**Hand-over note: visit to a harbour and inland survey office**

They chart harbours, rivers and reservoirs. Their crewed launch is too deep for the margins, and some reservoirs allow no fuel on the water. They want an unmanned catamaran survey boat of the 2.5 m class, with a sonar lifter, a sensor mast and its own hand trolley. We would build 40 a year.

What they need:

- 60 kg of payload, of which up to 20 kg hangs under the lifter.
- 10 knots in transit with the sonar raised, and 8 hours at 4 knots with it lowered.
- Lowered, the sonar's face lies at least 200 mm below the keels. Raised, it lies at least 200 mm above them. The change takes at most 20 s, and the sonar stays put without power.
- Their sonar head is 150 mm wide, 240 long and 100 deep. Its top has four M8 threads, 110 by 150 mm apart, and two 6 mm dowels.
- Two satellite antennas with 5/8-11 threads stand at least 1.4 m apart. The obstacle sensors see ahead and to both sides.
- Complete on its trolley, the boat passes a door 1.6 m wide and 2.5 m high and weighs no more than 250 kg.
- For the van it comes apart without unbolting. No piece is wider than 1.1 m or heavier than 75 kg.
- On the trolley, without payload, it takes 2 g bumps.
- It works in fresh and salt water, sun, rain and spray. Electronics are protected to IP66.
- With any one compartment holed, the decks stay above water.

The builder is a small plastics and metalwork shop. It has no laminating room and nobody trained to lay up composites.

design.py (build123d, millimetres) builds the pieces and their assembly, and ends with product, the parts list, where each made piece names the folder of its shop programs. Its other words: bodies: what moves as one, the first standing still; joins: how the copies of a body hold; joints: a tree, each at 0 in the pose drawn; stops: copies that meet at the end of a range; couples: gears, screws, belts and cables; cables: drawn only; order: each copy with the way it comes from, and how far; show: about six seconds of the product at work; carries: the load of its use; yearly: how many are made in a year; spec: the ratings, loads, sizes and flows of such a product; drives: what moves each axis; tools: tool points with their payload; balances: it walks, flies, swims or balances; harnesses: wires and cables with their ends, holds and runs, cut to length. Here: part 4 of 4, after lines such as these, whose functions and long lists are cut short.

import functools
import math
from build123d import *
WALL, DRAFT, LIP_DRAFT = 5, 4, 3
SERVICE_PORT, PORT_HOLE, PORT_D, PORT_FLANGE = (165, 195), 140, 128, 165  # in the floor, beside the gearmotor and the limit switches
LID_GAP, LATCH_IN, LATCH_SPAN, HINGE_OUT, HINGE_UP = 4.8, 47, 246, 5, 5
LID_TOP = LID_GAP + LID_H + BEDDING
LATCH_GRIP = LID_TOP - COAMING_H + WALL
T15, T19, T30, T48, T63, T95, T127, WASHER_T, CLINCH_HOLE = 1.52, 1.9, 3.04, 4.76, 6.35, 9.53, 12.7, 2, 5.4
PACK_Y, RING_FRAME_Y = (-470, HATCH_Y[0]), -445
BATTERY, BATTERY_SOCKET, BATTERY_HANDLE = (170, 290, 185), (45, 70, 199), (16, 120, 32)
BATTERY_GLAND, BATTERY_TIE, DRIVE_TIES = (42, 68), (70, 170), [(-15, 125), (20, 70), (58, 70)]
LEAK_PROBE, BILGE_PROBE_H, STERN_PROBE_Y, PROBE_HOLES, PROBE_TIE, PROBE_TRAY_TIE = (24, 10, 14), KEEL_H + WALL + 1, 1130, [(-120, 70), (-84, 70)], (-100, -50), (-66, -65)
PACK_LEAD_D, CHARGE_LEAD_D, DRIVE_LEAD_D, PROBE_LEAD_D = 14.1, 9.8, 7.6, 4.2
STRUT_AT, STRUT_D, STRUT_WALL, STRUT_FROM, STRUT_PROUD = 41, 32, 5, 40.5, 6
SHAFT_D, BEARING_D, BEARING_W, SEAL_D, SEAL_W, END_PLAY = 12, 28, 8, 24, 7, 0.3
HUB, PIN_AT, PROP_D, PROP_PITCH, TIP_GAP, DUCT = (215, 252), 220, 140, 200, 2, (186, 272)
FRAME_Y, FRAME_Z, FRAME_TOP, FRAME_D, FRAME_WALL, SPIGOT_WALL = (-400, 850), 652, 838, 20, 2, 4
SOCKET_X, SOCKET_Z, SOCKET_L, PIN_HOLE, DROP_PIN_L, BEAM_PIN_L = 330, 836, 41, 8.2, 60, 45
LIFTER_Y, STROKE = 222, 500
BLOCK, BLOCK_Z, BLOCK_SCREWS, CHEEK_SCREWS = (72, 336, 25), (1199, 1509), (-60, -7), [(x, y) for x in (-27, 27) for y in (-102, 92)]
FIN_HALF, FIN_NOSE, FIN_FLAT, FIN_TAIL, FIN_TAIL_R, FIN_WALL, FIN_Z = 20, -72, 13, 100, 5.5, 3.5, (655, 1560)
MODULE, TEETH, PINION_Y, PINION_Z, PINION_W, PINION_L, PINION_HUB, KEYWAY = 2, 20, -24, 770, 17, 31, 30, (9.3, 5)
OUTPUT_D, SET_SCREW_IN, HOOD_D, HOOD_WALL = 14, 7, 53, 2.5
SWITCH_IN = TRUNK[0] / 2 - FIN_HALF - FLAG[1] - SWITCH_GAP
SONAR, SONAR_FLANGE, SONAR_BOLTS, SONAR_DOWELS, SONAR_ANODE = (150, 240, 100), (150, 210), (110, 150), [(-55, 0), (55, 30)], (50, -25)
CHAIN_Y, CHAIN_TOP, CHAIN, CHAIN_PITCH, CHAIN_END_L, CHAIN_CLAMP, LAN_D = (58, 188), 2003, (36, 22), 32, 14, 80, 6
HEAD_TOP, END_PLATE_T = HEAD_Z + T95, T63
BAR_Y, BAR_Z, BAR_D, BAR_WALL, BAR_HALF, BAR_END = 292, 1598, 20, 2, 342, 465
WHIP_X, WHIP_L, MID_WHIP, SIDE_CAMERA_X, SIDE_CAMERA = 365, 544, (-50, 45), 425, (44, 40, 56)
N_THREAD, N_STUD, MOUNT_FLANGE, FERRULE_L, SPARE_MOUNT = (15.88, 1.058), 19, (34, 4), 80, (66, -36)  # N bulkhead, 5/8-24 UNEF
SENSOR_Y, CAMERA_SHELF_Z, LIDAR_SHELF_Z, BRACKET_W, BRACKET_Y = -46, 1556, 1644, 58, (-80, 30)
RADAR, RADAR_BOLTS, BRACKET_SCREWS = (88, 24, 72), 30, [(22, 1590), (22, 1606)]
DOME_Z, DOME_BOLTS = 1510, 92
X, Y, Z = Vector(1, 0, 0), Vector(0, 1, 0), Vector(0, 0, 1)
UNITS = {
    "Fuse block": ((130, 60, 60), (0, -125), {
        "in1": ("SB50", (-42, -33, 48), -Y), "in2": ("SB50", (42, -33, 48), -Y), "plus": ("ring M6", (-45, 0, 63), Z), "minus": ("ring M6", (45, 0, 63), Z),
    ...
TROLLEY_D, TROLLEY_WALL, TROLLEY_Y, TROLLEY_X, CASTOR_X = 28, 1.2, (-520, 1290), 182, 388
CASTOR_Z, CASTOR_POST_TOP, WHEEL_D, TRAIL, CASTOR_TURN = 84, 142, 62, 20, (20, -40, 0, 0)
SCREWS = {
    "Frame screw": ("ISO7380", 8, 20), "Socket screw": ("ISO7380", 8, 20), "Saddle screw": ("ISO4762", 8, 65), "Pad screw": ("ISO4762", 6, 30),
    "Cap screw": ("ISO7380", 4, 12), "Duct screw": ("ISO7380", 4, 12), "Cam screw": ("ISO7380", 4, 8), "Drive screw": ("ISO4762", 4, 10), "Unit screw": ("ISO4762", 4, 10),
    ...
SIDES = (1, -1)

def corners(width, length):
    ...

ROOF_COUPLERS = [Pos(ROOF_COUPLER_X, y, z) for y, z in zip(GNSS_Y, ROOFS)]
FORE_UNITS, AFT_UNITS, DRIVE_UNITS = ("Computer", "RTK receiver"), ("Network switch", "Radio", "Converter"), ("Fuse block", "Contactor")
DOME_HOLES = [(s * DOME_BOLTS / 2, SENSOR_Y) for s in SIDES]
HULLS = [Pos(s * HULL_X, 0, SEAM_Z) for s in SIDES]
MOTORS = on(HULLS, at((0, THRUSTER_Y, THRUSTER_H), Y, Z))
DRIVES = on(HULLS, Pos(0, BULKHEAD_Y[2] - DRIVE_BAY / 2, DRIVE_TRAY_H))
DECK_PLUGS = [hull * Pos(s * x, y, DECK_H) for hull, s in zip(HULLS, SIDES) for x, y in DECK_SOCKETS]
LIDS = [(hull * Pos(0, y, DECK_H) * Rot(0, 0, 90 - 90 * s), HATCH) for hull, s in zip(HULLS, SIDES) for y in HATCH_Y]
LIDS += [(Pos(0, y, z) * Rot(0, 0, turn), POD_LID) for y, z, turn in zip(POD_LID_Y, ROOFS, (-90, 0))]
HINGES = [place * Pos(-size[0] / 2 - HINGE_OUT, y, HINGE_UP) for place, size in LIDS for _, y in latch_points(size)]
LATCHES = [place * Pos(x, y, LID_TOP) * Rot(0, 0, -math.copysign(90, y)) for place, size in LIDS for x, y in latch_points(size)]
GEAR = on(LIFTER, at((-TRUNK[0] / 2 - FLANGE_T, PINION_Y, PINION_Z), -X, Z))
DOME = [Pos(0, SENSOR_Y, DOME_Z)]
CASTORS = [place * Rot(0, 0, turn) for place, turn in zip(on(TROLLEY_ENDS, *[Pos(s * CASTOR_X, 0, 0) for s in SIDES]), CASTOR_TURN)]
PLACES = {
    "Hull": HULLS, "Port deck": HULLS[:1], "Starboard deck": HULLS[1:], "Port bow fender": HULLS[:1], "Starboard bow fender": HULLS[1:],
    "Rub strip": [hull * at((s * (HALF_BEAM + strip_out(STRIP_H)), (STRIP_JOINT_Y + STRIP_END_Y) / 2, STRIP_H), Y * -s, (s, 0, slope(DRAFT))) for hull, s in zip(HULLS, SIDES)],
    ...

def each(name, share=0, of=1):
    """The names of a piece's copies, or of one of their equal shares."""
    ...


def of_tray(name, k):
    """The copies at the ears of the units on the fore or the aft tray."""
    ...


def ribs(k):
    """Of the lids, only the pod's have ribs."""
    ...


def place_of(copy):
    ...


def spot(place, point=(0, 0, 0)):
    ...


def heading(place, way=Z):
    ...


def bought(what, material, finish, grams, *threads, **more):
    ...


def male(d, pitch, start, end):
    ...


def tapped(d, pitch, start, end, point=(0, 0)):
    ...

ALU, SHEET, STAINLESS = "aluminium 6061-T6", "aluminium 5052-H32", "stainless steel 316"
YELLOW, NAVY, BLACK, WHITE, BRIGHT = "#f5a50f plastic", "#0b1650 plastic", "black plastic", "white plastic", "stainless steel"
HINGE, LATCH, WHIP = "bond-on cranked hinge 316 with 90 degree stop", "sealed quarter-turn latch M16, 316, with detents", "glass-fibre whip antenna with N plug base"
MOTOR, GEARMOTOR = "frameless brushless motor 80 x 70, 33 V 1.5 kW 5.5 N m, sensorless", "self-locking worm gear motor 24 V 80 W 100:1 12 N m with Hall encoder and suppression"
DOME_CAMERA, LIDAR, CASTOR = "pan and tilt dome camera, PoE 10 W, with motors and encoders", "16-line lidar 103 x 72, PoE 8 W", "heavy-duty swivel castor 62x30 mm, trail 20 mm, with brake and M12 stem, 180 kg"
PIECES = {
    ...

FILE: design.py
    **{name: bought("large washer 6.6x22x2", STAINLESS, BRIGHT, 5) for name in ("Block washer", "Jaw washer")},
    "Thermal pad": bought("self-adhesive thermal pad 25x18x1.25, 6 W/mK", "silicone", "grey rubber", 2), "Cable bush": bought("rubber cable bush 18x6", "rubber EPDM", "black rubber", 2),
    **{f"Bearing {ring} ring": bought("ball bearing 6001-2RS", "bearing steel 100Cr6", "steel", grams) for ring, grams in (("inner", 7), ("outer", 15))},
    "Lidar screw": bought("socket cap screw 1/4-20 UNC x 3/8", STAINLESS, BRIGHT, 5, male(6.35, 1.27, 0, -9.5)),
    "Battery": bought("lithium polymer battery 33.3 V 50 Ah with protection board, fuse and thermistor", "ABS", "#23406e plastic", 15000),
    **{name: bought("25 mm webbing strap with cam buckle", "fabric", "black fabric", 50, flexible=True) for name in ("Battery strap", "Tie-down strap")},
    "Joint band": bought("spring clip for a 28 mm pipe joint", "spring steel", "zinc steel", 9, flexible=True),
    "Carrying strap": bought("22 mm webbing for a strap handle, punched", "fabric", "black fabric", 25), "Strap cap": bought("end cap for a strap handle", "PA6", BLACK, 6),
    "Tray tape": bought("structural acrylic foam tape 150x1.1", "foam", "grey foam", 35),
    "Fuse block": bought("battery fuse block 48 V with 100 A isolator switch and stud boots: 2 x 50 A inlets, 80 A main, 25 A charge behind a blocking diode, 15 A auxiliary", "PBT-GF30 V0", BLACK, 520),
    "Contactor": bought("sealed contactor 100 A with stud boots, coil 24 V 4 W", "PBT-GF30 V0", BLACK, 220),
    "Motor controller": bought("potted brushless motor controller 50 V 100 A, base cooled, with CAN, precharge and three leak inputs", ALU, "aluminium", 320),
    "Leak probe": bought("water leak probe with lead, bond-on", "PA6", BLACK, 8), "Anode": bought("zinc disc anode 40x12", "zinc", "zinc", 90),
    "Drain socket": bought("bond-in drain socket M16x1.5", "ASA", BLACK, 4, tapped(16, 1.5, 4, -WALL)), "Drain plug": bought("drain plug M16x1.5 with seal", "ASA", BLACK, 4, male(16, 1.5, 4, -WALL)),
    **{name: bought("bond-in ring of a 5 inch inspection port", "ASA", finish, 60, tapped(PORT_D, 3, 4, -8)) for name, finish in (("Service port", BLACK), ("Stern port", YELLOW))},
    **{name: bought("screw-in cap of a 5 inch inspection port, with seal", "ASA", finish, 90, male(PORT_D, 3, 4, -8)) for name, finish in (("Service cap", BLACK), ("Stern cap", YELLOW))},
    "Computer": bought("fanless industrial computer 24 V 35 W", ALU, "black anodised", 1400),
    "RTK receiver": bought("dual-antenna RTK receiver 12 V 4 W", ALU, "#2a56a0 paint", 400),
    "Motion sensor": bought("inertial motion sensor 5 V 1 W", ALU, "#d2641e paint", 110),
    "Network switch": bought("8-port PoE network switch 24 V 90 W", ALU, "dark grey paint", 650),
    "Radio": bought("5.8 GHz data and remote control radio 12 V 15 W", ALU, "aluminium", 320),
    "Converter": bought("DC converter with two diode-coupled inputs, common negative and remote input, 33 V to 24 V 350 W", ALU, "aluminium", 580),
    "Power gland": bought("cable gland M25x1.5", "PA6", BLACK, 18, male(25, 1.5, 0, -15)), "Power gland nut": bought("gland lock nut M25x1.5", "PA6", BLACK, 4, tapped(25, 1.5, 0, 7)),
    "Charging gland": bought("cable gland M20x1.5", "PA6", BLACK, 12, male(20, 1.5, 0, -15)), "Probe gland": bought("cable gland M12x1.5", "PA6", BLACK, 4, male(12, 1.5, 0, -15)),
    **{name: bought("cable gland M16x1.5", "PA6", BLACK, 8, male(16, 1.5, 0, -15)) for name in ("Drive gland", "Control gland")},
    "Pad gland": bought("cable gland M25x1.5, three-hole insert", "PA6", BLACK, 18, male(25, 1.5, 0, -8)),
    "Charging socket": bought("M23 3-pin panel socket IP68, 30 A", STAINLESS, BRIGHT, 60, male(20, 1.5, 0, -18), male(23, 1, 4, 16)),
    **{name: bought("M23 6-pin panel socket IP68", STAINLESS, BRIGHT, 60, male(20, 1.5, 0, -18), male(23, 1, 4, 16)) for name in ("Deck socket", "Pod socket")},
    "Umbilical plug": bought("M23 6-pin cable plug IP68", "PA6", BLACK, 50, tapped(23, 1, 0, 13)),
    "Charging cap": bought("M23 sealing cap", "PA6", BLACK, 25, tapped(23, 1, 0, 13)),
    "Hinge base": bought(HINGE, STAINLESS, BRIGHT, 30), "Hinge leaf": bought(HINGE, STAINLESS, BRIGHT, 22),
    "Latch body": bought(LATCH, STAINLESS, BRIGHT, 30, male(16, 1.5, 0, -11.5)),
    "Latch spindle": bought(LATCH, STAINLESS, "black paint", 15, tapped(4, 0.7, -LATCH_GRIP - 2.8, 7.2 - LATCH_GRIP)),
    "Latch cam": bought("ramped cam for a quarter-turn latch, 22 reach", STAINLESS, BRIGHT, 9),
    "Thruster stator": bought(MOTOR, "electrical steel M270-35A", "copper", 1550), "Thruster rotor": bought(MOTOR, "steel C45", "steel", 800),
    **{name: bought(f"radial shaft seal {d}x{SEAL_D}x{SEAL_W} NBR", "rubber NBR", "black rubber", 5) for name, d in (("Shaft seal", SHAFT_D), ("Trunk seal", OUTPUT_D))},
    "Drop pin": bought(f"clevis pin 8x{DROP_PIN_L}", STAINLESS, BRIGHT, 27), "Beam pin": bought(f"clevis pin 8x{BEAM_PIN_L}", STAINLESS, BRIGHT, 21), "Pin ring": bought("split ring 22x1.5", STAINLESS, BRIGHT, 1),
    "Stop button": bought("latching emergency stop button 16 mm IP67, 24 V 3 A", "PA6", "red plastic", 30, male(16, 1.5, 0, -14)),
    "Power switch": bought("latching push switch 16 mm IP67, 48 V 2 A", STAINLESS, BRIGHT, 20, male(16, 1.5, 0, -14)),
    **{name: bought("membrane vent M12x1.5", "PA6", BLACK, 3, male(12, 1.5, 0, -12)) for name in ("Vent", "Hull vent")},
    **{name: bought("sealed coaxial bulkhead coupler 50 ohm", STAINLESS, BRIGHT, 18, male(12, 1.5, 0, -12)) for name in ("Coax coupler", "Roof coupler")},
    "Data coupler": bought("M12 X-coded bulkhead coupler IP68", STAINLESS, BRIGHT, 28, male(16, 1.5, 0, -14)),
    "GNSS antenna": bought("GNSS survey antenna 150 mm, 5/8-11 mount", "ASA", WHITE, 380, tapped(15.88, 2.309, 0, 20)),
    "Rubber mount": bought("bond-on rubber mount 20x20 with M4 insert", "rubber NR", "black rubber", 14, tapped(4, 0.7, 0, -8)),
    **{name: bought("bond-on cable tie mount 20x20", "PA6", BLACK, 1) for name in ("Battery tie mount", "Drive tie mount", "Probe tie mount", "Well tie mount", "Floor tie mount", "Mast tie mount")},
    "Lifter gearmotor": bought(GEARMOTOR, "aluminium A380", "dark grey paint", 1700), "Gearmotor shaft": bought(GEARMOTOR, STAINLESS, BRIGHT, 75),
    "Limit switch": bought("inductive proximity sensor M12x1 IP68, 24 V NPN, 4 mm range", STAINLESS, BRIGHT, 25, male(12, 1, 0, -SWITCH_IN)),
    "Sonar head": bought("compact multibeam sonar head with built-in motion sensor and M12 socket IP68, PoE 40 W", "acetal (POM)", BLACK, 4500, *[tapped(8, 1.25, 0, -16, p) for p in corners(*SONAR_BOLTS)]),
    **{name: bought("energy chain 26x17 inside, R65, with end brackets", "PA6", "dark grey plastic", grams) for name, grams in (("Energy chain", 365), ("Chain end", 15))},
    "Bar post cap": bought("ribbed tube cap 28x2", "HDPE", WHITE, 4), "Tube cap": bought("ribbed tube cap 28x2", "HDPE", BLACK, 4),
    "Aerial mount": bought("flanged N bulkhead adapter 5/8-24 UNEF", STAINLESS, BRIGHT, 55, male(*N_THREAD, 0, -N_STUD), male(*N_THREAD, MOUNT_FLANGE[1], 16)),
    "Whip nut": bought("thin nut 5/8-24 UNEF for an N bulkhead", STAINLESS, BRIGHT, 3, tapped(*N_THREAD, 0, 3)),
    "Aerial cap": bought("sealing cap for an N socket", STAINLESS, BRIGHT, 12, tapped(*N_THREAD, 0, 13)),
    "Whip ferrule": bought(WHIP, STAINLESS, BRIGHT, 70, tapped(*N_THREAD, 0, 13)), "Whip antenna": bought(WHIP, "ASA", WHITE, 110),
    "Side camera": bought("side-view camera IP67, PoE 3 W", "ASA", WHITE, 120, *[tapped(4, 0.7, 0, 8, (s * 12, 0)) for s in SIDES]),
    "Lidar": bought(LIDAR, ALU, "light grey paint", 790, tapped(6.35, 1.27, 0, 8)), "Lidar window": bought(LIDAR, "PC", "#10142e plastic", 40),
    "Radar": bought("77 GHz collision radar, PoE 4 W", "ASA", WHITE, 180,
                    *[{"male": False, "d": 4, "pitch": 0.7, "from": [s * RADAR_BOLTS / 2, 0, 0], "to": [s * RADAR_BOLTS / 2, -8, 0]} for s in SIDES]),
    "Dome camera base": bought(DOME_CAMERA, "ASA", WHITE, 420, *[tapped(4, 0.7, CAMERA_SHELF_Z - DOME_Z, CAMERA_SHELF_Z - DOME_Z - 8, (x, 0)) for x, _ in DOME_HOLES]),
    "Dome window": bought(DOME_CAMERA, "PC", "clear", 22), "Camera yoke": bought(DOME_CAMERA, "ABS", BLACK, 50), "Camera head": bought(DOME_CAMERA, "ABS", BLACK, 80),
    "Castor stem": bought(CASTOR, "mild steel S235", "zinc steel", 85, male(12, 1.75, CASTOR_Z, CASTOR_Z + 15)), "Castor fork": bought(CASTOR, "mild steel S235", "zinc steel", 180), "Castor wheel": bought(CASTOR, "PA6", BLACK, 95),
}


# ---------------------------------------------------------------- bodies and joints
def stuck(how, *pairs):
    """Joins between the copies of two pieces, shared out in their order."""
    joins = []
    for pair in pairs:
        a, b = (each(p) if isinstance(p, str) else p for p in pair)
        count = max(len(a), len(b))
        joins += [[a[k * len(a) // count], b[k * len(b) // count], how] for k in range(count)]
    return joins


def hinge(name, parent, place, way=Z, **more):
    return {"name": name, "type": "hinge", "on": parent, "moves": name, "at": spot(place), "axis": heading(place, way), **more}


HANDS = ("Port", "Starboard")
DECKS, FENDERS, LID_COPIES = [f"{h} deck-1" for h in HANDS], [f"{h} bow fender-1" for h in HANDS], each("Hull hatch") + each("Pod lid")
BULKHEADS = ("Fore bulkhead", "Mid bulkhead", "Aft bulkhead")
BODIES = {
    "boat": ["Pod tub-1"],
    **{f"{h.lower()} propeller": [f"{h} propeller-1"] + [c for n in ("Propeller shaft", "Thruster rotor", "Bearing inner ring", "Propeller driver", "Drive pin", "Propeller washer", "Propeller nut") for c in each(n, k, 2)]
       for k, h in enumerate(HANDS)},
    "lifter": [c for n in ("Fin", "Fin cap", "Sonar flange", "Sonar head", "Sonar screw", "Rack", "Rack screw", "Limit flag", "Guide block", "Guide cheek", "Guide screw", "Guide nut",
                           "Block washer", "Block screw", "Cable bush", "Chain end")
               for c in each(n)] + each("Chain screw", 1, 2) + ["Anode-3", "Anode screw-3"],
    "pinion": ["Pinion-1", "Gearmotor shaft-1", "Pinion set screw-1"], "camera pan": ["Camera yoke-1"], "camera tilt": ["Camera head-1"],
    **{f"hatch {k + 1}": [copy] + [c for n in ("Hinge leaf", "Latch body", "Latch nut") for c in each(n, k, 8)] + ribs(k) for k, copy in enumerate(LID_COPIES)},
    **{f"latch {k}": [f"Latch spindle-{k}", f"Latch cam-{k}", f"Cam screw-{k}"] for k in range(1, 17)},
    **{f"castor {part} {k}": [f"Castor {part}-{k}"] for k in range(1, 5) for part in ("fork", "wheel")},
}
JOINTS = [
    *[hinge(f"{h.lower()} propeller", "boat", place * Pos(0, 0, PIN_AT)) for h, place in zip(HANDS, MOTORS)],
    {"name": "lifter", "type": "slide", "on": "boat", "moves": "lifter", "at": [0, LIFTER_Y, BLOCK_Z[0]], "axis": [0, 0, -1], "range": [0, STROKE]},
    hinge("pinion", "boat", GEAR[0], -Z),
    hinge("camera pan", "boat", DOME[0], range=[-175, 175]), hinge("camera tilt", "camera pan", PLACES["Camera head"][0], X, range=[0, 90]),
    *[hinge(f"hatch {k + 1}", "boat", place, -Y, range=[0, 90], holds_by="hand") for k, place in enumerate(HINGES[::2])],
    *[hinge(f"latch {k + 1}", f"hatch {k // 2 + 1}", place, Z * SIDES[k % 2], range=[0, 90], holds_by=[f"Latch body-{k + 1}", f"Latch spindle-{k + 1}"]) for k, place in enumerate(LATCHES)],
    *[hinge(f"castor fork {k + 1}", "boat", place * Pos(0, 0, CASTOR_Z)) for k, place in enumerate(CASTORS)],
    *[hinge(f"castor wheel {k + 1}", f"castor fork {k + 1}", place) for k, place in enumerate(PLACES["Castor wheel"])],
]
JOINS = [
    # Plastic on plastic, and the hinges: methacrylate adhesive. Fenders, and other metal on plastic: elastic polyurethane sealant or foam tape. Metal in metal: epoxy.
    # Each fitting and screw that passes through a shell, a lid or the trunk is also bedded in sealant; beads and bond lines are not drawn
    *stuck("glue", ("Hull", DECKS), (FENDERS, DECKS), ("Rub strip", DECKS), ("Rub strip", FENDERS), ("Stern port", DECKS), ("Foredeck cover", DECKS), *[(n, shell) for n in (*BULKHEADS, "Ring frame") for shell in ("Hull", DECKS)],
           ("Keelson", "Hull"), ("Battery floor", "Keelson"), ("Battery floor", "Fore bulkhead"), ("Battery floor", "Mid bulkhead"), ("Bow foam", "Fore bulkhead"), ("Stern foam", "Hull"),
           ("Tray tape", "Battery floor"), ("Tray tape", "Battery tray"), ("Battery chock", "Battery floor"), ("Battery floor", "Ring frame"), ("Battery tie mount", "Battery floor"), ("Drive tie mount", "Drive tray"),
           ("Tray ledge", "Drive tray"), (each("Tray ledge")[::2], "Aft bulkhead"), (each("Tray ledge")[1::2], "Mid bulkhead"),
           *[(each(n)[k::3], "Mid bulkhead") for n in ("Leak probe", "Probe tie mount") for k in range(2)], (each("Leak probe")[2::3], "Hull"), (each("Probe tie mount")[2::3], "Drive tray"),
           ("Deck backing plate", DECKS), ("Pad ring", "Hull"), ("Drain socket", "Hull"), ("Lid rib", "Pod lid"), ("Service port", "Pod tub"),
           ("Hatch gasket", DECKS), ("Lid gasket", "Pod top"), (each("Hinge base")[:12], DECKS), (each("Hinge base")[12:], "Pod top"), ("Hinge leaf", LID_COPIES),
           ("Thruster stator", "Motor housing"), ("Beam bush", "Crossbeam"), ("Pod top", "Pod tub"), ("Nose guard", "Pod tub"), ("Socket backing plate", "Pod top"),
           ("Saddle backing plate", "Pod tub"), ("Connector panel", "Pod top"), ("Rubber mount", "Pod tub"), ("Well tie mount", "Pod top"), ("Floor tie mount", "Pod tub"),
           ("Mast tie mount", ["Bracket cheek-1", "Head plate-1"]), ("Thruster rotor", "Propeller shaft"), ("Pinion guard", "Trunk"), ("Heat block", "Fore tray"), ("Thermal pad", "Heat block"),
           ("Foot plate", "Pod tub"), ("Trunk collar", "Pod top"), ("Tube plug", "Guide tube"), ("Bottom buffer", "Foot plate"), ("Top buffer", "Head plate")),
    # TIG welds; the trolley is MAG welded.
    *stuck("weld", ("Thruster strut", "Motor housing"), ("Thruster pad", "Thruster strut"), ("Thruster skeg", "Motor housing"), *[(f"Frame {n}", "Frame tube") for n in ("post", "stay", "collar", "cap")],
           ("Frame leg", "Frame collar"), ("Socket backing plate", 2 * each("Socket tie")), ("Bar sleeve", "Trolley bar"),
           ("Frame stay", "Frame post"), ("Frame eye", "Frame post"), ("Frame foot", "Frame leg"), ("Socket web", "Socket plate"), ("Socket tube", "Socket web"),
           ("Foot plate", "Trunk"), ("Trunk collar", "Trunk"), ("Motor flange", "Trunk"), ("Fin cap", "Fin"), ("Sonar flange", "Fin"),
           ("Bar post", "Head plate"), ("Bar arm", "Bar post"), ("Bar brace", "Bar post"), ("Bar brace", "Bar arm"), ("Bar end plate", "Bar arm"), ("Aerial lug", ["Bar arm-1"]),
           *[(n, "Bracket cheek") for n in ("Head plate", "Radar plate", "Camera shelf", "Lidar shelf")],
           ("Castor plate", "Castor post"), ("Castor post", "Trolley axle"), ("Trolley post", ["Trolley axle-1"]), ("Trolley post", ["Trolley bar-1"]), ("Trolley handle", ["Trolley axle-2", "Trolley bar-2"]),
           ("Trolley rail", ["Trolley axle-1"]), ("Trolley rail", ["Trolley axle-2"]), ("Top rail", "Trolley post"), ("Top rail", "Trolley handle"), ("Trolley cradle", "Top rail"),
           (2 * each("Tie-down bar"), "Top rail"), ("Rail sleeve", "Trolley rail"), ("Post sleeve", each("Trolley post") + 2 * each("Trolley handle"))),
    # The trolley's pipe joints are welded under their bands and sleeves
    *stuck("clamp", (each("Joint band", 0, 2), "Trolley axle"), (each("Joint band", 1, 2), "Castor post")),
    *stuck("press", ("Bearing inner ring", "Propeller shaft"), ("Drive pin", "Propeller shaft"), ("Drive nut", "Drive tray"), (of_tray("Unit nut", 0), "Fore tray"), (of_tray("Unit nut", 1), "Aft tray"),
           ("Shaft seal", "Tail cap"), ("Trunk seal", "Motor flange"), ("Standoff", ["Fore tray-1", "Aft tray-1"]),
           ("Cable bush", "Fin cap"), ("Bar post cap", "Bar post"), ("Tube cap", each("Castor post") + each("Trolley post"))),
    # Each strap is threaded and drawn tight in its buckle
    *stuck("tie", ("Battery strap", "Battery tray"), ("Tie-down strap", "Crossbeam"), ("Tie-down strap", "Tie-down bar")),
    *stuck("rests", ("Battery", "Battery tray"), (2 * each("Crossbeam"), "Trolley cradle")),
]


# ---------------------------------------------------------------- order of assembly
def put(names, way=None, travel=60, **more):
    """One step for each copy or group; way is a direction, or 1 or -1 along the copy's own z axis."""
    steps = []
    for copy in [names] if isinstance(names, str) else names:
        together = [copy] if isinstance(copy, str) else list(copy)
        towards = heading(place_of(together[0]), Z * way) if isinstance(way, int) else way
        steps.append({"put": together, **({"from": list(towards), "travel": travel} if way is not None else {}), **more})
    return steps


def screwed(name, share=0, of=1):
    return put(each(name, share, of), 1, SCREWS[name][2] + 2 if name in SCREWS else 24)


def group(name, steps, way=None, travel=60, **more):
    return [{"group": name, "steps": [step for some in steps for step in some]}, *put(f"@{name}", way, travel, **more)]


def fit_thruster(k):
    mine = lambda name: each(name, k, 2)
    bearings = list(zip(mine("Bearing outer ring"), mine("Bearing inner ring")))
    return group(f"thruster {k + 1}", [
        put(mine("Motor housing")), put(mine("Thruster strut"), Z), put(mine("Thruster pad"), Z), put(mine("Thruster skeg"), -Z), put(mine("Thruster stator"), -Y, 150),
        group(f"nose {k + 1}", [put(mine("Nose cap")), put(mine("Cap seal"), Y, 12)], -Y, 30),
        group(f"rotor {k + 1}", [put(mine("Propeller shaft")), put(mine("Thruster rotor"), -Y, 120), put(bearings[:1], -Y, 12), put(bearings[1:], Y, 130)], Y, 160),
        group(f"tail {k + 1}", [put(mine("Tail cap")), put(mine("Tail cap seal"), -Y, 12), put(mine("Shaft seal"), Y, 20)], Y, 130),
        screwed("Cap screw", k, 2), put(mine("Propeller driver"), Y), put(mine("Drive pin"), Z, 28), put(mine("Duct"), Y, 90), screwed("Duct screw", k, 2),
        put([f"{HANDS[k]} propeller-1", *mine("Propeller washer"), *mine("Propeller nut")], Y), put(f"Anode-{k + 1}", 1), screwed("Anode screw", k, 3),
        screwed("Pad gland", k, 2), put(mine("Motor controller"), Z), screwed("Controller screw", k, 2), put(mine("Pad gasket"), Z)], -Z, 200)


def fit_lid(k):
    mine = lambda name: each(name, k, 8)
    return group(f"lid {k + 1}", [put(LID_COPIES[k]), put(zip(mine("Latch body"), mine("Latch spindle")), Z, 20), screwed("Latch nut", k, 8), put(mine("Latch cam"), -Z, 20),
                                  screwed("Cam screw", k, 8), put(ribs(k), -Z), put(zip(mine("Hinge base"), mine("Hinge leaf")), Z, 40)], Z)


def fit_frame(k):
    mine = lambda *names: [copy for name in names for copy in each(f"Frame {name}", k, 4)]
    out = X * SIDES[k // 2]
    return group(f"frame {k + 1}", [put(mine("tube")), put(mine("collar"), 1, 140), put(mine("post"), Z), put(mine("stay"), out + Z), put(mine("eye"), Z), put(mine("cap"), out), put(mine("leg", "foot"), -Z)], Z)


def fit_hull(k):
    mine = lambda *names: [copy for name in names for copy in each(name, k, 2)]
    vents, vent_nuts = mine("Hull vent"), mine("Hull vent nut")
    return group(f"{HANDS[k].lower()} hull", [
        put(mine("Hull")), put(mine("Drain socket", "Drain plug"), 1, 20), put(mine("Keelson", *BULKHEADS, "Leak probe"), Z, 420),
        group(f"floor {k + 1}", [put(mine("Battery floor")), put(mine("Tray tape", "Battery tray"), Z), put(mine("Ring frame"), -Y, 200)], Z, 340),
        put(mine("Probe tie mount")[:2], 1, 20), put(mine("Battery chock", "Battery tie mount", "Tray ledge", "Pad ring"), Z, 340),
        group(f"drive tray {k + 1}", [put(mine("Drive tray")), put(mine("Drive nut", "Drive tie mount") + mine("Probe tie mount")[2:], 1, 10)], Z, 130),
        *[screwed(f"{name} gland{end}", k, 2) for name in ("Power", "Charging", "Drive", "Control", "Probe") for end in ("", " nut")],
        put(vents[:3] + vent_nuts[:3], 1, 20),
        put(mine("Bow foam", "Stern foam"), Z, 340),
        put(mine(*DRIVE_UNITS), Z, 130), screwed("Drive screw", k, 2), fit_thruster(k), screwed("Pad screw", k, 2),
        group(f"deck {k + 1}", [put(DECKS[k]), put(mine("Deck backing plate"), -Z, 120), put(mine("Stern port", "Deck socket", "Charging socket", "Deck socket nut") + vents[3:] + vent_nuts[3:], 1, 24)], Z, 200),
        put(mine("Foredeck cover", "Hatch gasket"), Z), put(FENDERS[k], Vector(SIDES[k] * 0.1, -1, 0), 400), put(mine("Rub strip"), X * SIDES[k]),
        fit_frame(2 * k), fit_frame(2 * k + 1), screwed("Frame screw", k, 2), screwed("Charging cap", k, 2), screwed("Stern cap", k, 2)], X * SIDES[k], 150)


def load_hull(k):
    """Both packs go down the fore hatch; the first is pushed forward and strapped before the second goes in."""
    (fore, aft), straps = each("Battery", k, 2), each("Battery strap", k, 2)
    return [*put(fore, path=[[0, PACK_Y[1] - PACK_Y[0], 0], [0, 0, 290]]), *put(straps[0], in_place="threaded"), *put(aft, Z, 290), *put(straps[1], in_place="threaded"),
            *[step for n in range(3) for step in fit_lid(3 * k + n)]]


def fit_tray(k, name, units, board):
    return group(name.lower(), [put(each(name)), put(each("Standoff", k, 2) + of_tray("Unit nut", k), -Z, 15), put([f"{n}-1" for n in units], Z), put(of_tray("Unit screw", k), 1, 12),
                                put(["Heat block-1", "Thermal pad-1"] * (k == 0) + each(board), Z), screwed("Board screw", k, 2)], Z, 100)


def fit_socket(k):
    out = X * SIDES[k // 2]
    return put(f"Socket shim-{k + 1}", out) + group(f"socket {k + 1}", [put(f"Socket plate-{k + 1}"), put([f"Socket web-{k + 1}", f"Socket tube-{k + 1}"], out)], out)


def fit_tie(k):
    return group(f"socket tie {k + 1}", [put(f"Socket tie-{k + 1}"), put(each("Socket backing plate")[k::2], -1, 20)], -Z, 100)


def fit_pod():
    return group("pod", [
        put("Pod tub-1"), put("Nose guard-1", -Z, 100), put(each("Service port"), 1), put(each("Saddle backing plate") + each("Rubber mount") + each("Floor tie mount"), Z, 110),
        group("trunk", [put("Trunk-1"), put("Motor flange-1", -X), put("Foot plate-1", -Z), put("Trunk collar-1", Z), screwed("Limit switch"),
                        put(["Pinion guard-1", "Pinion-1"], path=[[40, 0, 0], [0, 0, 100]]),
                        group("gearmotor", [put([("Lifter gearmotor-1", "Gearmotor shaft-1")]), put("Trunk seal-1", X)], -X), screwed("Gearmotor screw"), screwed("Pinion set screw")], Z, 110),
        put("Motion sensor-1", Z), screwed("Sensor screw"), fit_tray(0, "Fore tray", FORE_UNITS, "Control board"), fit_tray(1, "Aft tray", AFT_UNITS, "Power board"), screwed("Mount screw"),
        group("top", [put("Pod top-1"), fit_tie(0), fit_tie(1), put("Connector panel-1", 1, 20), screwed("Panel screw"), put(each("Panel washer"), 1, 12), put(each("Panel nut"), 1, 12),
                      *[put(each(n), 1, 40) for n in ("Coax coupler", "Data coupler")],
                      *[put(each(n + end), 1, 40) for n in ("Roof coupler", "Pod socket", "Stop button", "Power switch", "Vent") for end in ("", " nut")],
                      put(each("Antenna post") + each("Well tie mount"), Z), put(each("Post washer"), 1, 10), screwed("Post screw"), screwed("GNSS antenna"),
                      put("Carrying strap-1", -Y), put(each("Strap cap"), 1, 10), screwed("Strap screw"), put(each("Strap washer"), 1, 15), screwed("Strap nut")], Z, 130),
        *[fit_socket(k) for k in range(4)], screwed("Socket screw"),
        put(each("Saddle")[::2], -Z), *[group(f"beam {k + 1}", [put(f"Crossbeam-{k + 1}"), put(each("Beam bush", k, 2), 1, 65)], -Z) for k in range(2)],
        put(each("Saddle")[1::2], -Z), screwed("Saddle screw"),
        *[group(f"guide tube {k + 1}", [put(f"Guide tube-{k + 1}"), put(each("Tube plug", k, 2), -1), put(f"Bottom buffer-{k + 1}", -Z, 10)], Z, 330) for k in range(2)],
        screwed("Foot plate screw"),
        group("fin", [put("Fin-1"), put("Sonar flange-1", -Z), put("Fin cap-1", Z), put("Cable bush-1", Z, 10), put("Rack-1", -X), screwed("Rack screw"), screwed("Limit flag", 0, 2),
                      put("Anode-3", 1, 20), screwed("Anode screw", 2, 3), put("Sonar head-1", -Z), screwed("Sonar screw")], path=[[0, -5, 0], [0, 0, -920]]),
        *[group(f"guide {k + 1}", [put(f"Guide block-{k + 1}"), put(f"Guide cheek-{2 * k + 1}", -Z), put(f"Guide cheek-{2 * k + 2}", Z),
                                   screwed("Guide screw", k, 2), screwed("Guide nut", k, 2)], Z, 400) for k in range(2)],
        put(each("Block washer"), 1, 10), screwed("Block screw"), screwed("Limit flag", 1, 2), put(each("Top buffer"), Z),
        *[put(jaw, path=[[0, 0, -10], [0, -20 * s, 0], [150, 0, 0]]) for jaw, s in zip(each("Fin guide"), SIDES)], put(each("Jaw washer"), 1, 5), screwed("Jaw screw"),
        group("mast head", [
            put("Head plate-1"), put("Bar post-1", Z), *[put(f"Bar arm-{k + 1}", X * s) + put(f"Bar brace-{k + 1}", X * s + Z) for k, s in enumerate(SIDES)], put(each("Bar end plate") + each("Aerial lug"), -Z),
            *[put(cheek, X * s) for cheek, s in zip(each("Bracket cheek"), SIDES)], put("Radar plate-1", -Y), put("Camera shelf-1", -Z),
            put(["Lidar shelf-1", "Bar post cap-1", ("Lidar-1", "Lidar window-1")], Z), screwed("Lidar screw"),
            put("Radar-1", -Y), put(each("Radar screw"), Y, 120), put([("Dome camera base-1", "Dome window-1", "Camera yoke-1", "Camera head-1")], -Z), screwed("Dome screw"),
            put(each("Aerial mount") + each("Side camera"), Z), screwed("Whip nut"), put(zip(each("Whip ferrule"), each("Whip antenna")), Z, 20),
            screwed("Aerial cap"), screwed("Camera screw"), screwed("Bracket screw"), put(each("Mast tie mount"), 1)], Z, 120),
        screwed("Head screw"), put([("Energy chain-1", "Chain end-1")], Z, 200), screwed("Chain screw"), screwed("Service cap"), put(each("Lid gasket"), Z), fit_lid(6), fit_lid(7)], Z, 200)


def build_trolley():
    posts = lambda k: [put(copy, X * s) for copy, s in zip(each("Castor post", k, 2), SIDES)]
    upright = lambda n, way, travel: group(f"post {n}", [put(f"Trolley post-{n}"), put(f"Post sleeve-{n}", -Z)], way, travel)
    bar = lambda n, way, travel: group(f"bar {n}", [put(f"Trolley bar-{n}"), put(each("Bar sleeve", n - 1, 2), -1)], way, travel)
    return group("trolley", [
        put("Trolley axle-1"), upright(1, Z, 60), bar(1, -X, 30), upright(2, -X, 30), *posts(0), put(each("Trolley rail") + each("Top rail"), Y),
        put(each("Rail sleeve") + each("Tie-down bar"), Y, TROLLEY_Y[1] - TROLLEY_Y[0]), put(each("Trolley cradle"), Z),
        group("handle", [put("Trolley handle-1"), bar(2, -Z, 560), put([*each("Post sleeve", 1, 2), "Trolley axle-2"], -Z, 560), *posts(1)], Y),
        put(each("Castor plate"), -Z), *[put(band, heading(place_of(band), -X), 30) for band in each("Joint band")],
        put(each("Tube cap"), Z), put(zip(each("Castor stem"), each("Castor fork"), each("Castor wheel")), -Z)])


# The pod is strapped down before the first hull goes on. Frame, saddle and socket screws get their last turn with the pins in.
ORDER = [*build_trolley(), *fit_pod(), *put(each("Tie-down strap"), in_place="threaded"),
         *[step for k in range(2) for step in fit_hull(k) + put(each("Beam pin", k, 2) + each("Drop pin", k, 2), 1, 62)],
         *put(each("Pin ring"), in_place="threaded"), *load_hull(0), *load_hull(1), *screwed("Umbilical plug")]


# ---------------------------------------------------------------- wiring; inside hulls and pod
# Rails:  33.3 V, 72 A   two packs in each hull, joined in its fuse block. At full load and 28 V: each pack 36 A, fused at 50; the drive 61 A, fused at 80;
#                        the umbilical, by which either hull alone can feed the converter, 10.5 A, fused at 15; charging 20 A, fused at 25
#         24 V, 14.5 A   converter to power board; computer, network switch, control board, coils and the lifter at its limit take 11.2 A
#         12 V, 2 A      power board: radio, RTK receiver      5 V and 3.3 V, 0.3 A   control board      48 V PoE   network switch
# Thruster motors:  motor controller on the thruster's pad, behind the contactor; sensorless; commanded over CAN through the umbilical
# Leak probes:  one in each battery, drive and stern bay, on the three inputs of that hull's motor controller, which reports over CAN
# Lifter motor, encoder, limit switches:  bridge U6 and inputs of the control board, lifter leads; the worm is the brake
# Sonar, lidar, radar, cameras:  network switch, mast and bar leads      Whips:  radio      GNSS antennas, motion sensor:  RTK receiver
# Stop button:  in series with both contactor coils and with relay K1, which feeds the lifter's bridge; Q1 of the control board opens the coils on a radio stop
# Power switch:  the converter's remote input; with it off, pod and contactors are dead. 0V and GND meet in the converter. There is no fan.
# Isolator:  the knob of each fuse block, under the aft hatch, cuts its studs and the deck socket; a diode keeps the charging socket dead.
LAN, COAX, THIN_COAX = {"kind": "Cat5e flexible PoE cable", "d": LAN_D}, {"kind": "coax RG58", "d": 5}, {"kind": "coax RG316", "d": 2.6}
THREADED = {"fitted_in_place": True}
PACK_AMPS, DRIVE_AMPS, CHARGE_AMPS = 36, 61, 20
# The umbilical's cores: net, colour, amps
LINK = [("+BAT", "red", 10.5), ("0V", "black", 10.5), ("CANH", "yellow", 0.05), ("CANL", "green", 0.05), ("COIL+", "orange", 0.2), ("COIL-", "blue", 0.2)]


def end(copy, by, point, out, **more):
    """A wire's end, given in the copy's own frame."""
    return {"on": copy, "by": by, "at": spot(place_of(copy), point), "out": heading(place_of(copy), out), **more}


def socket(copy, key, out=None):
    by, point, way = UNITS[copy.rpartition("-")[0]][2][key]
    return end(copy, by, point, out or way, row=list(Z if out else Y if way.X else X))


def header(board, ref, **more):
    return {"board": f"{board} board-1", "ref": ref, **more}


def through(copy, z=8):
    return {"by": copy, "at": spot(place_of(copy), (0, 0, z)), "along": heading(place_of(copy))}


def tied(mount, bundle):
    return {"tie": mount, "at": spot(place_of(mount), (0, 0, 6.5 + bundle / 2)), "along": heading(place_of(mount), Y)}


def fork(point, along):
    return {"at": list(point), "along": list(along)}


def pair(net, a, b, size, amps, back="GND"):
    return [[net, f"{a}.1", f"{b}.1", f"{size} red", amps], [back, f"{a}.2", f"{b}.2", f"{size} black", amps]]


def cores(*nets):
    return [[net, str(pin), str(pin), colour, amps] for pin, (net, colour, amps) in enumerate(nets, 1)]


def single(name, after, cable, a, b, *way, **holds):
    """A harness of one cable."""
    return {"name": name, "after": after, "ends": {"a": a, "b": b}, "holds": holds, "runs": [["a", *way, "b"]], "cables": [{**cable, "from": "a", "to": "b"}]}

def hull_wiring(k):
    s, hand, decked, mounted = SIDES[k], HANDS[k], f"Foredeck cover-{k + 1}", each("Pad screw", k, 2)[-1]
    fuses, contactor, controller = (f"{name}-{k + 1}" for name in (*DRIVE_UNITS, "Motor controller"))
    in_hull = lambda *point: spot(HULLS[k], point)
    twin = lambda mm2, d, amps: {"kind": f"2x{mm2} silicone cable", "d": d, "cores": cores(("+BAT", "red", amps), ("0V", "black", amps))}
    deck = [end(copy, "mould", (0, 0, -18), -Z) for copy in (f"Deck socket-{k + 1}", f"Charging socket-{k + 1}")]
    glands, (control_tie, charge_tie, return_tie) = each("Power gland", k, 2), each("Drive tie mount", k, 2)
    probe_ties, probe_glands = each("Probe tie mount", k, 2), each("Probe gland", k, 2)
    probe = lambda n: ({"kind": "2x0.25 cable", "d": PROBE_LEAD_D, "cores": cores((f"LEAK{n + 1}", "brown", 0.01), ("0V", "blue", 0.01))},
                       end(each("Leak probe", k, 2)[n], "lead", (0, 0, LEAK_PROBE[2]), Z), socket(controller, f"leak{n}") | THREADED | {"keyed": "label with the bay's name"})
    over_packs = [(680, in_hull(-45, -220, 72), in_hull(-50, -30, 70)), (345,)]
    forward = LINK[:2] + LINK[4:]
    return [
        *[single(f"{hand} battery lead {n + 1}", f"Battery strap-{2 * k + n + 1}", twin(10, PACK_LEAD_D, PACK_AMPS), end(pack, "SB50", BATTERY_SOCKET, Y, row=list(X)), socket(fuses, f"in{n + 1}") | THREADED,
                 *over_packs[n], "tie", 315, "gland", 68, tie=tied(f"Battery tie mount-{2 * k + n + 1}", PACK_LEAD_D), gland=through(glands[n])) for n, pack in enumerate(each("Battery", k, 2))],
        # The leads of both deck sockets come with the deck, and are fed into their glands through the stern port.
        single(f"{hand} charging lead", decked, twin(4, CHARGE_LEAD_D, CHARGE_AMPS), deck[1], socket(fuses, "charge") | THREADED, 220, "gland", 175, "tie", 147,
               gland=through(f"Charging gland-{k + 1}"), tie=tied(charge_tie, CHARGE_LEAD_D)),
        {"name": f"{hand} drive supply", "after": mounted,
         "ends": {"f+": socket(fuses, "plus", Y), "in": socket(contactor, "in", -Y), "out": socket(contactor, "out", Y), "c+": socket(controller, "plus", -X) | THREADED,
                  "f-": socket(fuses, "minus", Y), "c-": socket(controller, "minus", X) | THREADED},
         "holds": {"g+": through(f"Drive gland-{2 * k + 1}"), "g-": through(f"Drive gland-{2 * k + 2}"), "tie": tied(return_tie, DRIVE_LEAD_D)},
         "runs": [["f+", 86, "in"], ["out", 225, "g+", 250, in_hull(-66, 1010, 5), "c+"], ["f-", 205, "tie", 180, "g-", 250, in_hull(66, 1010, 5), "c-"]],
         "wires": [[net, f"{a}.1", f"{b}.1", f"16 mm2 silicone {colour}", DRIVE_AMPS] for net, a, b, colour in (("+BAT", "f+", "in", "red"), ("+DRIVE", "out", "c+", "red"), ("0V", "f-", "c-", "black"))]},
        {"name": f"{hand} phase leads", "after": each("Controller screw", k, 2)[-1],
         "ends": {"motor": end(f"Thruster stator-{k + 1}", "lead", (30, 0, STRUT_AT), X, pins={p: spot(MOTORS[k], (30, y, STRUT_AT + z)) for p, y, z in zip("UVW", (-3.4, 0, 3.4), (-2, 3.9, -2))}),
                  **{phase: socket(controller, phase, -Y) | THREADED for phase in "UVW"}},
         "holds": {"pad": through(f"Pad gland-{k + 1}")}, "runs": [["motor", 68, "pad"], ["pad", 81, "U"], ["pad", 77, "V"], ["pad", 81, "W"]],
         "wires": [[phase, f"motor.{phase}", f"{phase}.1", f"10 mm2 silicone {colour}", DRIVE_AMPS] for phase, colour in zip("UVW", ("blue", "yellow", "white"))]},
        single(f"{hand} battery bay probe", mounted, *probe(0), 190, in_hull(-s * 15, 392, -130), "tie", 175, in_hull(-s * 112, 350, 40), "mid", 500, "aft", 295, in_hull(-s * 105, 975, 60),
               tie=tied(probe_ties[0], PROBE_LEAD_D), mid=through(probe_glands[0]), aft=through(probe_glands[1])),
        single(f"{hand} drive bay probe", mounted, *probe(1), 185, "tie", 245, in_hull(-s * 105, 450, 25), "tray", 320, "aft", 270, in_hull(-s * 75, 975, 62),
               tie=tied(probe_ties[1], PROBE_LEAD_D), tray=tied(probe_ties[2], PROBE_LEAD_D), aft=through(probe_glands[2])),
        single(f"{hand} stern bay probe", mounted, *probe(2), 130),
        {"name": f"{hand} control lead", "after": decked,
         "ends": {"deck": deck[0], "fan": {"by": "strip", **fork(spot(DRIVES[k], (DRIVE_TIES[0][0], DRIVE_TIES[0][1] - 30, 11)), -Y)}, "aux": socket(fuses, "aux") | THREADED,
                  "can": socket(controller, "can"), "coil": socket(contactor, "coil") | THREADED},
         "holds": {"gland": through(f"Control gland-{k + 1}"), "tie": tied(control_tie, 9)},
         "runs": [["deck", 275, "gland", 130, "tie", 30, "fan"], ["fan", 180, "aux"], ["fan", 75, "coil"], {"via": ["deck", 300, "can"], "cover": "twisted"}],
         "cables": [{"kind": "2x0.5 + 2x2.5 cable", "d": 9, "from": "deck", "to": "fan",
                     "cores": [[net, str(LINK.index(core) + 1), str(n + 1), colour + " 2.5 mm2" * (amps > 1), amps] for n, core in enumerate(forward) for net, colour, amps in [core]]}],
         "wires": [[net, f"fan.{n + 1}", f"{('aux', 'coil')[n // 2]}.{n % 2 + 1}", f"{2.5 if amps > 1 else 0.5} mm2 {colour}", amps] for n, (net, colour, amps) in enumerate(forward)]
         + [[net, f"deck.{n + 3}", f"can.{n + 1}", f"0.14 mm2 {colour}", amps] for n, (net, colour, amps) in enumerate(LINK[2:4])]},
        single(f"{hand} umbilical", "Umbilical plug-4", {"kind": "4x0.5 + 2x2.5 screened cable, twisted pairs", "d": 10, "cores": cores(*[(n, c + " 2.5 mm2" * (a > 1), a) for n, c, a in LINK])},
               *[end(plug, "M23 6", (0, 0, 50), Z, drawn=plug) | {"on": on} for plug, on in zip(each("Umbilical plug", k, 2), (deck[0]["on"], f"Pod socket-{k + 1}"))],
               450, [s * 355, 1110, 830], [s * 255, 1200, 885]),
    ]


def pod_wiring():
    top, trays = "Socket screw-8", "Mount screw-8"
    inner = lambda copy: end(copy, "M12 8", (0, 0, -22), -Z) if copy.startswith("Data") else end(copy, "BNC", (0, 0, -20), -Z)
    signals = lambda a, b, size, *nets: [[net, f"{a}.{pin}", f"{b}.{pin}", f"{size} {colour}", amps] for pin, (net, colour, amps) in enumerate(nets, 1)]
    return [
        *[{"name": f"{hand} pod inlet", "after": top,
           "ends": {"hull": end(f"Pod socket-{k + 1}", "solder", (0, 0, -18), -Z, pitch=3), "dc": socket("Converter-1", f"in{s}"), "bus": header("Power", f"J{9 - k}", keyed="label; like outlets have like pins")},
           "holds": {"y": fork((s * 132, 1040, 826), (-0.4 * s, -0.75, -0.5))}, "runs": [["hull", 52, "y", (265, 110)[k], "dc"], {"via": ["y", (125, 290)[k], "bus"], "cover": "twisted"}],
           "wires": pair("+BAT", "hull", "dc", "2.5 mm2", LINK[0][2], "0V") + [[net, f"hull.{n + 3}", f"bus.{n + 1}", f"AWG24 {colour}", amps] for n, (net, colour, amps) in enumerate(LINK[2:])]}
          for k, (hand, s) in enumerate(zip(HANDS, SIDES))],
        {"name": "24 V supply", "after": trays, "ends": {"dc": socket("Converter-1", "out"), "in": header("Power", "J1")}, "runs": [["dc", 170, "in"]],
         "wires": signals("dc", "in", "AWG16", *2 * [("VIN", "red", 5.6)], *2 * [("GND", "black", 5.6)])},
        {"name": "Stop lead", "after": top, "ends": {"stop": end("Stop button-1", "solder", (0, 0, -34), -Z), "in": header("Power", "J7")}, "runs": [{"via": ["stop", 240, "in"], "cover": "twisted"}],
         "wires": pair("BUTTON", "stop", "in", "AWG24", 0.4, "COIL+")},
        {"name": "Power switch lead", "after": top, "ends": {"switch": end("Power switch-1", "solder", (0, 0, -30), -Z), "dc": socket("Converter-1", "remote")},
         "runs": [{"via": ["switch", 190, "dc"], "cover": "twisted"}], "wires": pair("REMOTE", "switch", "dc", "AWG26", 0.01, "0V")},
        {"name": "Port pod loom", "after": trays,
         "ends": {"out": header("Power", "J4", keyed="label; like outlets have like pins"), "pc": socket("Computer-1", "power"), "net": socket("Network switch-1", "lan7"), "lan": socket("Computer-1", "lan")},
         "holds": {f"t{n}": tied(f"Floor tie mount-{n + 4}", 9) for n in range(3)},
         "runs": [["out", 430, [150, 890, 770], [215, 800, 735], "t2", 274, "t1", 274, "t0", 325, [185, -150, 785], "pc"], ["net", 300, [205, 770, 805], "t2"], ["t0", 355, [150, -150, 815], "lan"]],
         "wires": pair("COMPUTER", "out", "pc", "AWG20", 1.5), "cables": [{**LAN, "from": "net", "to": "lan"}]},
        {"name": "Starboard pod loom", "after": top,
         "ends": {"aft": header("Power", "J5"), "fore": header("Control", "J1"), "12": header("Power", "J3", keyed="label; like outlets have like pins"), "rtk": socket("RTK receiver-1", "power"),
                  "roof": inner("Roof coupler-2"), "gnss": socket("RTK receiver-1", "aft"), "relay": header("Power", "J10"), "bridge": header("Control", "J7")},
         "holds": {"y": fork((-10, 880, 760), -X), **{f"t{n}": tied(f"Floor tie mount-{n + 1}", 9) for n in range(3)}},
         "runs": [["aft", 140, "y"], ["12", 105, "y"], ["roof", 230, "y"], ["relay", 175, "y"], {"via": ["y", 490, [-190, 870, 745], [-225, 760, 720], "t2", 274, "t1", 274, "t0"], "cover": "braid"},
                  {"via": ["t0", 295, [-110, -60, 785], "fore"], "cover": "braid"}, ["t0", 365, [-185, -200, 775], "rtk"], ["t0", 425, [-190, -250, 795], "gnss"], ["t0", 260, "bridge"]],
         "wires": pair("RADIO", "12", "rtk", "AWG20", 0.4) + pair("LIFT", "relay", "bridge", "AWG18", 4.9)
         + signals("aft", "fore", "AWG20", ("CONTROL>+24V", "red", 0.3), *LINK[2::3], ("GND", "black", 2.5), LINK[3], ("STOP", "white", 0.01)),
         "cables": [{**THIN_COAX, "from": "roof", "to": "gnss"}]},
        *[{"name": f"{name} supply", "after": trays, "ends": {"out": header("Power", ref, keyed="label; like outlets have like pins"), "in": socket(f"{name}-1", "power")},
           "runs": [{"via": ["out", length, "in"], "cover": "twisted"}], "wires": pair(net, "out", "in", "AWG20", amps)}
          for name, ref, net, amps, length in (("Radio", "J2", "RADIO", 1.3, 220), ("Network switch", "J6", "NETWORK", 3.4, 155))],
        {"name": "Serial link", "after": trays, "ends": {"ctl": header("Control", "J5", keyed="the crossed lead works either way round"), "pc": socket("Computer-1", "serial")}, "runs": [{"via": ["ctl", 150, "pc"], "cover": "twisted"}],
         "wires": signals("ctl", "pc", "AWG26", ("TXD>RXD", "yellow", 0.01), ("RXD>TXD", "green", 0.01), ("GND", "black", 0.01))},
        {"name": "Motion sensor lead", "after": trays, "ends": {"rtk": socket("RTK receiver-1", "data"), "imu": socket("Motion sensor-1", "data") | {"keyed": "the crossed lead works either way round"}},
         "runs": [{"via": ["rtk", 355, "imu"], "cover": "twisted"}],
         "wires": signals("rtk", "imu", "AWG28", ("+5V", "red", 0.2), ("TX>RX", "yellow", 0.01), ("RX>TX", "green", 0.01), ("GND", "black", 0.2))},
        {"name": "Lifter motor leads", "after": trays,
         "ends": {"motor": end("Lifter gearmotor-1", "lead", (-30, -172, 26), -Y), "drive": header("Control", "J2"), "count": header("Control", "J3")},
         "holds": {"y": fork((-115, -50, 762), -Y)}, "runs": [{"via": ["motor", 85, "y"], "cover": "braid"}, ["y", 70, "drive"], ["y", 70, "count"]],
         "wires": pair("MOTOR2", "motor", "drive", "AWG18", 4.9, "MOTOR1")
         + [[net, f"motor.{n + 3}", f"count.{n + 1}", f"AWG26 {colour}", 0.02] for n, (net, colour) in enumerate(zip(("+5V", "GND", "ENC_A", "ENC_B"), ("brown", "blue", "yellow", "green")))]},
        {"name": "Limit switch leads", "after": trays, "ends": {"ctl": header("Control", "J4"), **{f"s{n}": end(f"Limit switch-{n + 1}", "lead", (0, 0, 35), Z) for n in range(2)}},
         "holds": {"t": tied("Floor tie mount-7", 7)}, "runs": [["s0", 200, "t", 310, "ctl"], ["s1", 205, "t"]],
         "cables": [{"kind": "3x0.25 cable", "d": 4, "from": f"s{n}", "to": "ctl", "cores": [[net, str(pin), str(pin + 3 * n), colour, 0.02] for pin, net, colour in zip(
             (1, 2, 3), ("SENSOR", "GND", signal), ("brown", "blue", "black"))]} for n, signal in enumerate(("TOP", "BOTTOM"))]},
        single("RTK data", trays, {"kind": "USB cable", "d": 4}, socket("RTK receiver-1", "usb"), socket("Computer-1", "usb"), 210),
        single("Radio data", trays, LAN, socket("Radio-1", "lan"), socket("Network switch-1", "lan6"), 170),
        # The fore feed hangs clear under the socket tie.
        single("Fore GNSS feed", top, THIN_COAX, inner("Roof coupler-1"), socket("RTK receiver-1", "fore"), 440, [10, FRAME_Y[0] - 20, 765]),
        *[single(f"Radio feed {n + 1}", top, THIN_COAX, inner(copy), socket("Radio-1", f"rf{n}"), 200) for n, copy in enumerate(each("Coax coupler"))],
        *[single(f"Patch lead {n + 1}", top, LAN, inner(copy), socket("Network switch-1", f"lan{n}"), 185) for n, copy in enumerate(each("Data coupler"))],
    ]


def mast_wiring():
    after = "Chain screw-4"
    later = {"after": after}
    outer = lambda copy: end(copy, "M12 8" if copy.startswith("Data") else "BNC", (0, 0, 10), Z, keyed="numbered sleeves")
    on_bar = lambda k, x: {"tie": f"Bar arm-{k + 1}", "at": [SIDES[k] * x, BAR_Y + BAR_D / 2 + 5.5, BAR_Z], "along": list(X)}
    sensors = {"lidar": end("Lidar-1", "lead", (36.4, 36.4, 10), (X + Y).normalized()),
               "radar": end("Radar-1", "lead", (37, 0, 28), Y), "dome": end("Dome camera base-1", "lead", (41, 41, 34), (X + Y).normalized())}
    return [
        *[single(f"{name} GNSS lead", after, THIN_COAX, end(f"GNSS antenna-{n + 1}", "SMA", (17, 0, 0), -Z), outer(f"Roof coupler-{n + 1}"),
                 225, *[spot(ROOF_COUPLERS[n], p) for p in ((-35, 28, 22), (0, 48, 50), (0, 24, 78))]) for n, name in enumerate(("Fore", "Aft"))],
        {"name": "Bar leads", "after": after,
         "ends": {**{f"whip{n}": end(f"Aerial mount-{n + 1}", "BNC", (0, 0, -N_STUD), -Z) for n in range(4)}, **{f"rf{n}": outer(f"Coax coupler-{n + 1}") for n in range(4)},
                  **{f"cam{k}": end(f"Side camera-{k + 1}", "lead", (0, SIDE_CAMERA[1] / 2, 12), Y) for k in range(2)}, **{f"lan{k}": outer(f"Data coupler-{k + 1}") for k in range(2)}},
         "holds": {**{f"{name}{k}": on_bar(k, x) for k in range(2) for name, x in (("out", 225), ("in", 130))}, "foot": tied("Well tie mount-3", 16),
                   "eye": tied("Mast tie mount-2", 16)},
         "runs": [*[[f"whip{k}", 230, [s * 325, BAR_Y + 8, 1495], f"out{k}", 96, f"in{k}", 200, [s * 45, 345, 1605], "eye"] for k, s in enumerate(SIDES)],
                  *[[f"cam{k}", 235, f"out{k}"] for k in range(2)], ["whip2", 455, [-65, 100, 1560], [-55, 250, 1625], [-30, 350, 1625], "eye"],
                  ["whip3", 330, [120, 275, 1470], [200, 305, 1545], "in0"],
                  {"via": ["eye", 830, [-10, 485, 1520], [-45, 430, 1000], "foot"], "cover": "ties"},
                  *[["foot", length, name] for name, length in (("rf0", 138), ("rf1", 125), ("rf2", 114), ("rf3", 104), ("lan0", 103), ("lan1", 125))]],
         "cables": [*[{**COAX, "from": f"whip{n}", "to": f"rf{n}"} for n in range(4)], *[{**LAN, "from": f"cam{k}", "to": f"lan{k}"} for k in range(2)]]},
        {"name": "Mast leads", "after": after, "ends": {**sensors, **{f"lan{n}": outer(f"Data coupler-{n + 3}") for n in range(3)}},
         "holds": {"cheek": tied("Mast tie mount-1", 10), "y": fork((72, 50, 1440), -Z), "t0": tied("Well tie mount-1", 13), "t1": tied("Well tie mount-2", 13)},
         "runs": [["lidar", 260, "y"], ["radar", 112, "cheek", 168, "y"], ["dome", 140, "y"],
                  {"via": ["y", 665, [82, 86, 950], "t0", 214, "t1"], "cover": "ties"}, *[["t1", 168, f"lan{n}"] for n in range(3)]],
         "cables": [{**LAN, "from": name, "to": f"lan{n}"} for n, name in enumerate(sensors)]},
        {"name": "Sonar lead", "after": "Anode screw-3", "ends": {"sonar": end("Sonar head-1", "M12 8", (0, CHAIN_Y[1] - LIFTER_Y, 12), Z), "lan": outer("Data coupler-6") | THREADED | later},
         "holds": {"moving": through("Chain end-1", CHAIN_END_L / 2) | later, "fixed": {"by": "Energy chain-1", "at": [0, CHAIN_Y[0], HEAD_TOP + CHAIN_CLAMP], "along": list(Z)} | later,
                   "sleeve": fork((68, CHAIN_Y[0], 1525), -Z), "t0": tied("Well tie mount-4", LAN_D) | later, "t1": tied("Well tie mount-5", LAN_D) | later},
         # It snakes in the fin, so that the head can be let down and unplugged.
         "runs": [["sonar", 945, *[[0, CHAIN_Y[1] + y, z] for y, z in ((55, 850), (-42, 1030), (55, 1210), (-42, 1400))], "moving"], {"via": ["moving", 824, "fixed"], "chain": True},
                  # A chafe sleeve takes it past the edge of the head plate.
                  {"via": ["fixed", 155, [50, CHAIN_Y[0], 1585], "sleeve"], "cover": "sleeve"}, ["sleeve", 775, [82, 68, 1440], [100, 90, 950], "t0", 214, "t1", 168, "lan"]],
         "cables": [{**LAN, "from": "sonar", "to": "lan"}]},
    ]


HARNESSES = [*hull_wiring(0), *hull_wiring(1), *pod_wiring(), *mast_wiring()]

LOCKED = {f"latch {k + 1}": 90 for k in range(len(LATCHES))}
# A pull cord joins the two latches of each lid.
CORDS = [{"d": 2.5, "finish": "black rubber", "through": [[f"hatch {k + 1}", spot(place, (size[0] / 2 - LATCH_IN - x, y, LID_TOP + z)), heading(place, way)] for x, y, z, way in (
    (13, -LATCH_SPAN / 2, 3, -X), (45, 0, 6, Y), (13, LATCH_SPAN / 2, 3, X))]} for k, (place, size) in enumerate(LIDS)]
# A lanyard keeps each charging cap.
CORDS += [{"d": 6, "finish": WHITE, "through": [["boat", spot(place, (s * x, 0, z)), list(way)] for x, z, way in ((0, 48, Z), (18, 88, X * s), (40, 0, -Z))]} for place, s in zip(DECK_PLUGS[1::2], SIDES)]

product = {
    "name": "Unmanned catamaran survey boat",
    "yearly": 40,
    "pieces": PIECES,
    "bodies": BODIES,
    "joins": JOINS,
    "joints": JOINTS,
    "stops": [{"joint": "lifter", "at": 0, "between": ["Guide cheek-4", "Top buffer-1"]}, {"joint": "lifter", "at": STROKE, "between": ["Guide cheek-1", "Bottom buffer-1"]},
              *[{"joint": f"hatch {k + 1}", "at": 90, "between": [f"Hinge leaf-{2 * k + 1}", f"Hinge base-{2 * k + 1}"]} for k in range(len(LIDS))]],
    "couples": [{"follows": "pinion", "drive": "lifter", "ratio": 360 / (math.pi * MODULE * TEETH), "between": ["Pinion-1", "Rack-1"]}],
    "drives": [
        *[{"joint": f"{h.lower()} propeller", "by": [f"Thruster stator-{k + 1}", f"Thruster rotor-{k + 1}"], "rated": 5.5, "peak": 11, "speed": 15600} for k, h in enumerate(HANDS)],
        # The peak is what the bridge's limit of 4.9 A gives. The brake is the worm, which locks itself
        {"joint": "lifter", "by": ["Lifter gearmotor-1", "Gearmotor shaft-1"], "rated": 600, "peak": 660, "speed": 40, "brake": True},
        {"joint": "camera pan", "by": ["Dome camera base-1", "Camera yoke-1"], "rated": 0.05, "peak": 0.1, "speed": 60},
        {"joint": "camera tilt", "by": ["Camera yoke-1", "Camera head-1"], "rated": 0.05, "peak": 0.1, "speed": 60},
    ],
    # Of the 60 kg payload, 20 kg may hang on the sonar flange; the rest rides in the pod.
    "tools": [{"on": "Sonar flange-1", "at": [0, LIFTER_Y, FIN_Z[0] - T95], "payload_kg": 20}],
    "carries": [{"on": ["Fore tray-1", "Aft tray-1"], "newtons": 400}],
    "balances": True,  # it floats; ashore it stands on the trolley
    "cables": CORDS,
    "harnesses": HARNESSES,
    "order": ORDER,
    "show": [
        {"move": {**LOCKED, "camera pan": -60}, "seconds": 0.6},
        {"move": {"lifter": STROKE, "camera tilt": 50, "port propeller": 360, "starboard propeller": -360}, "seconds": 2},
        {"move": {"port propeller": 2160, "starboard propeller": -2160, "camera pan": 120, "camera tilt": 10}, "seconds": 2, "steady": True},
        {"move": {"lifter": 0, "port propeller": 2880, "starboard propeller": -1440, "camera pan": 0, "camera tilt": 0}, "seconds": 2},
    ],
    "spec": {"grams": 200000, "size": [None, 1400, None], "volts": 33.3, "watts": 800, "run_hours": 8, "ip": 66, "use": "boat, outdoor, wet"},
}
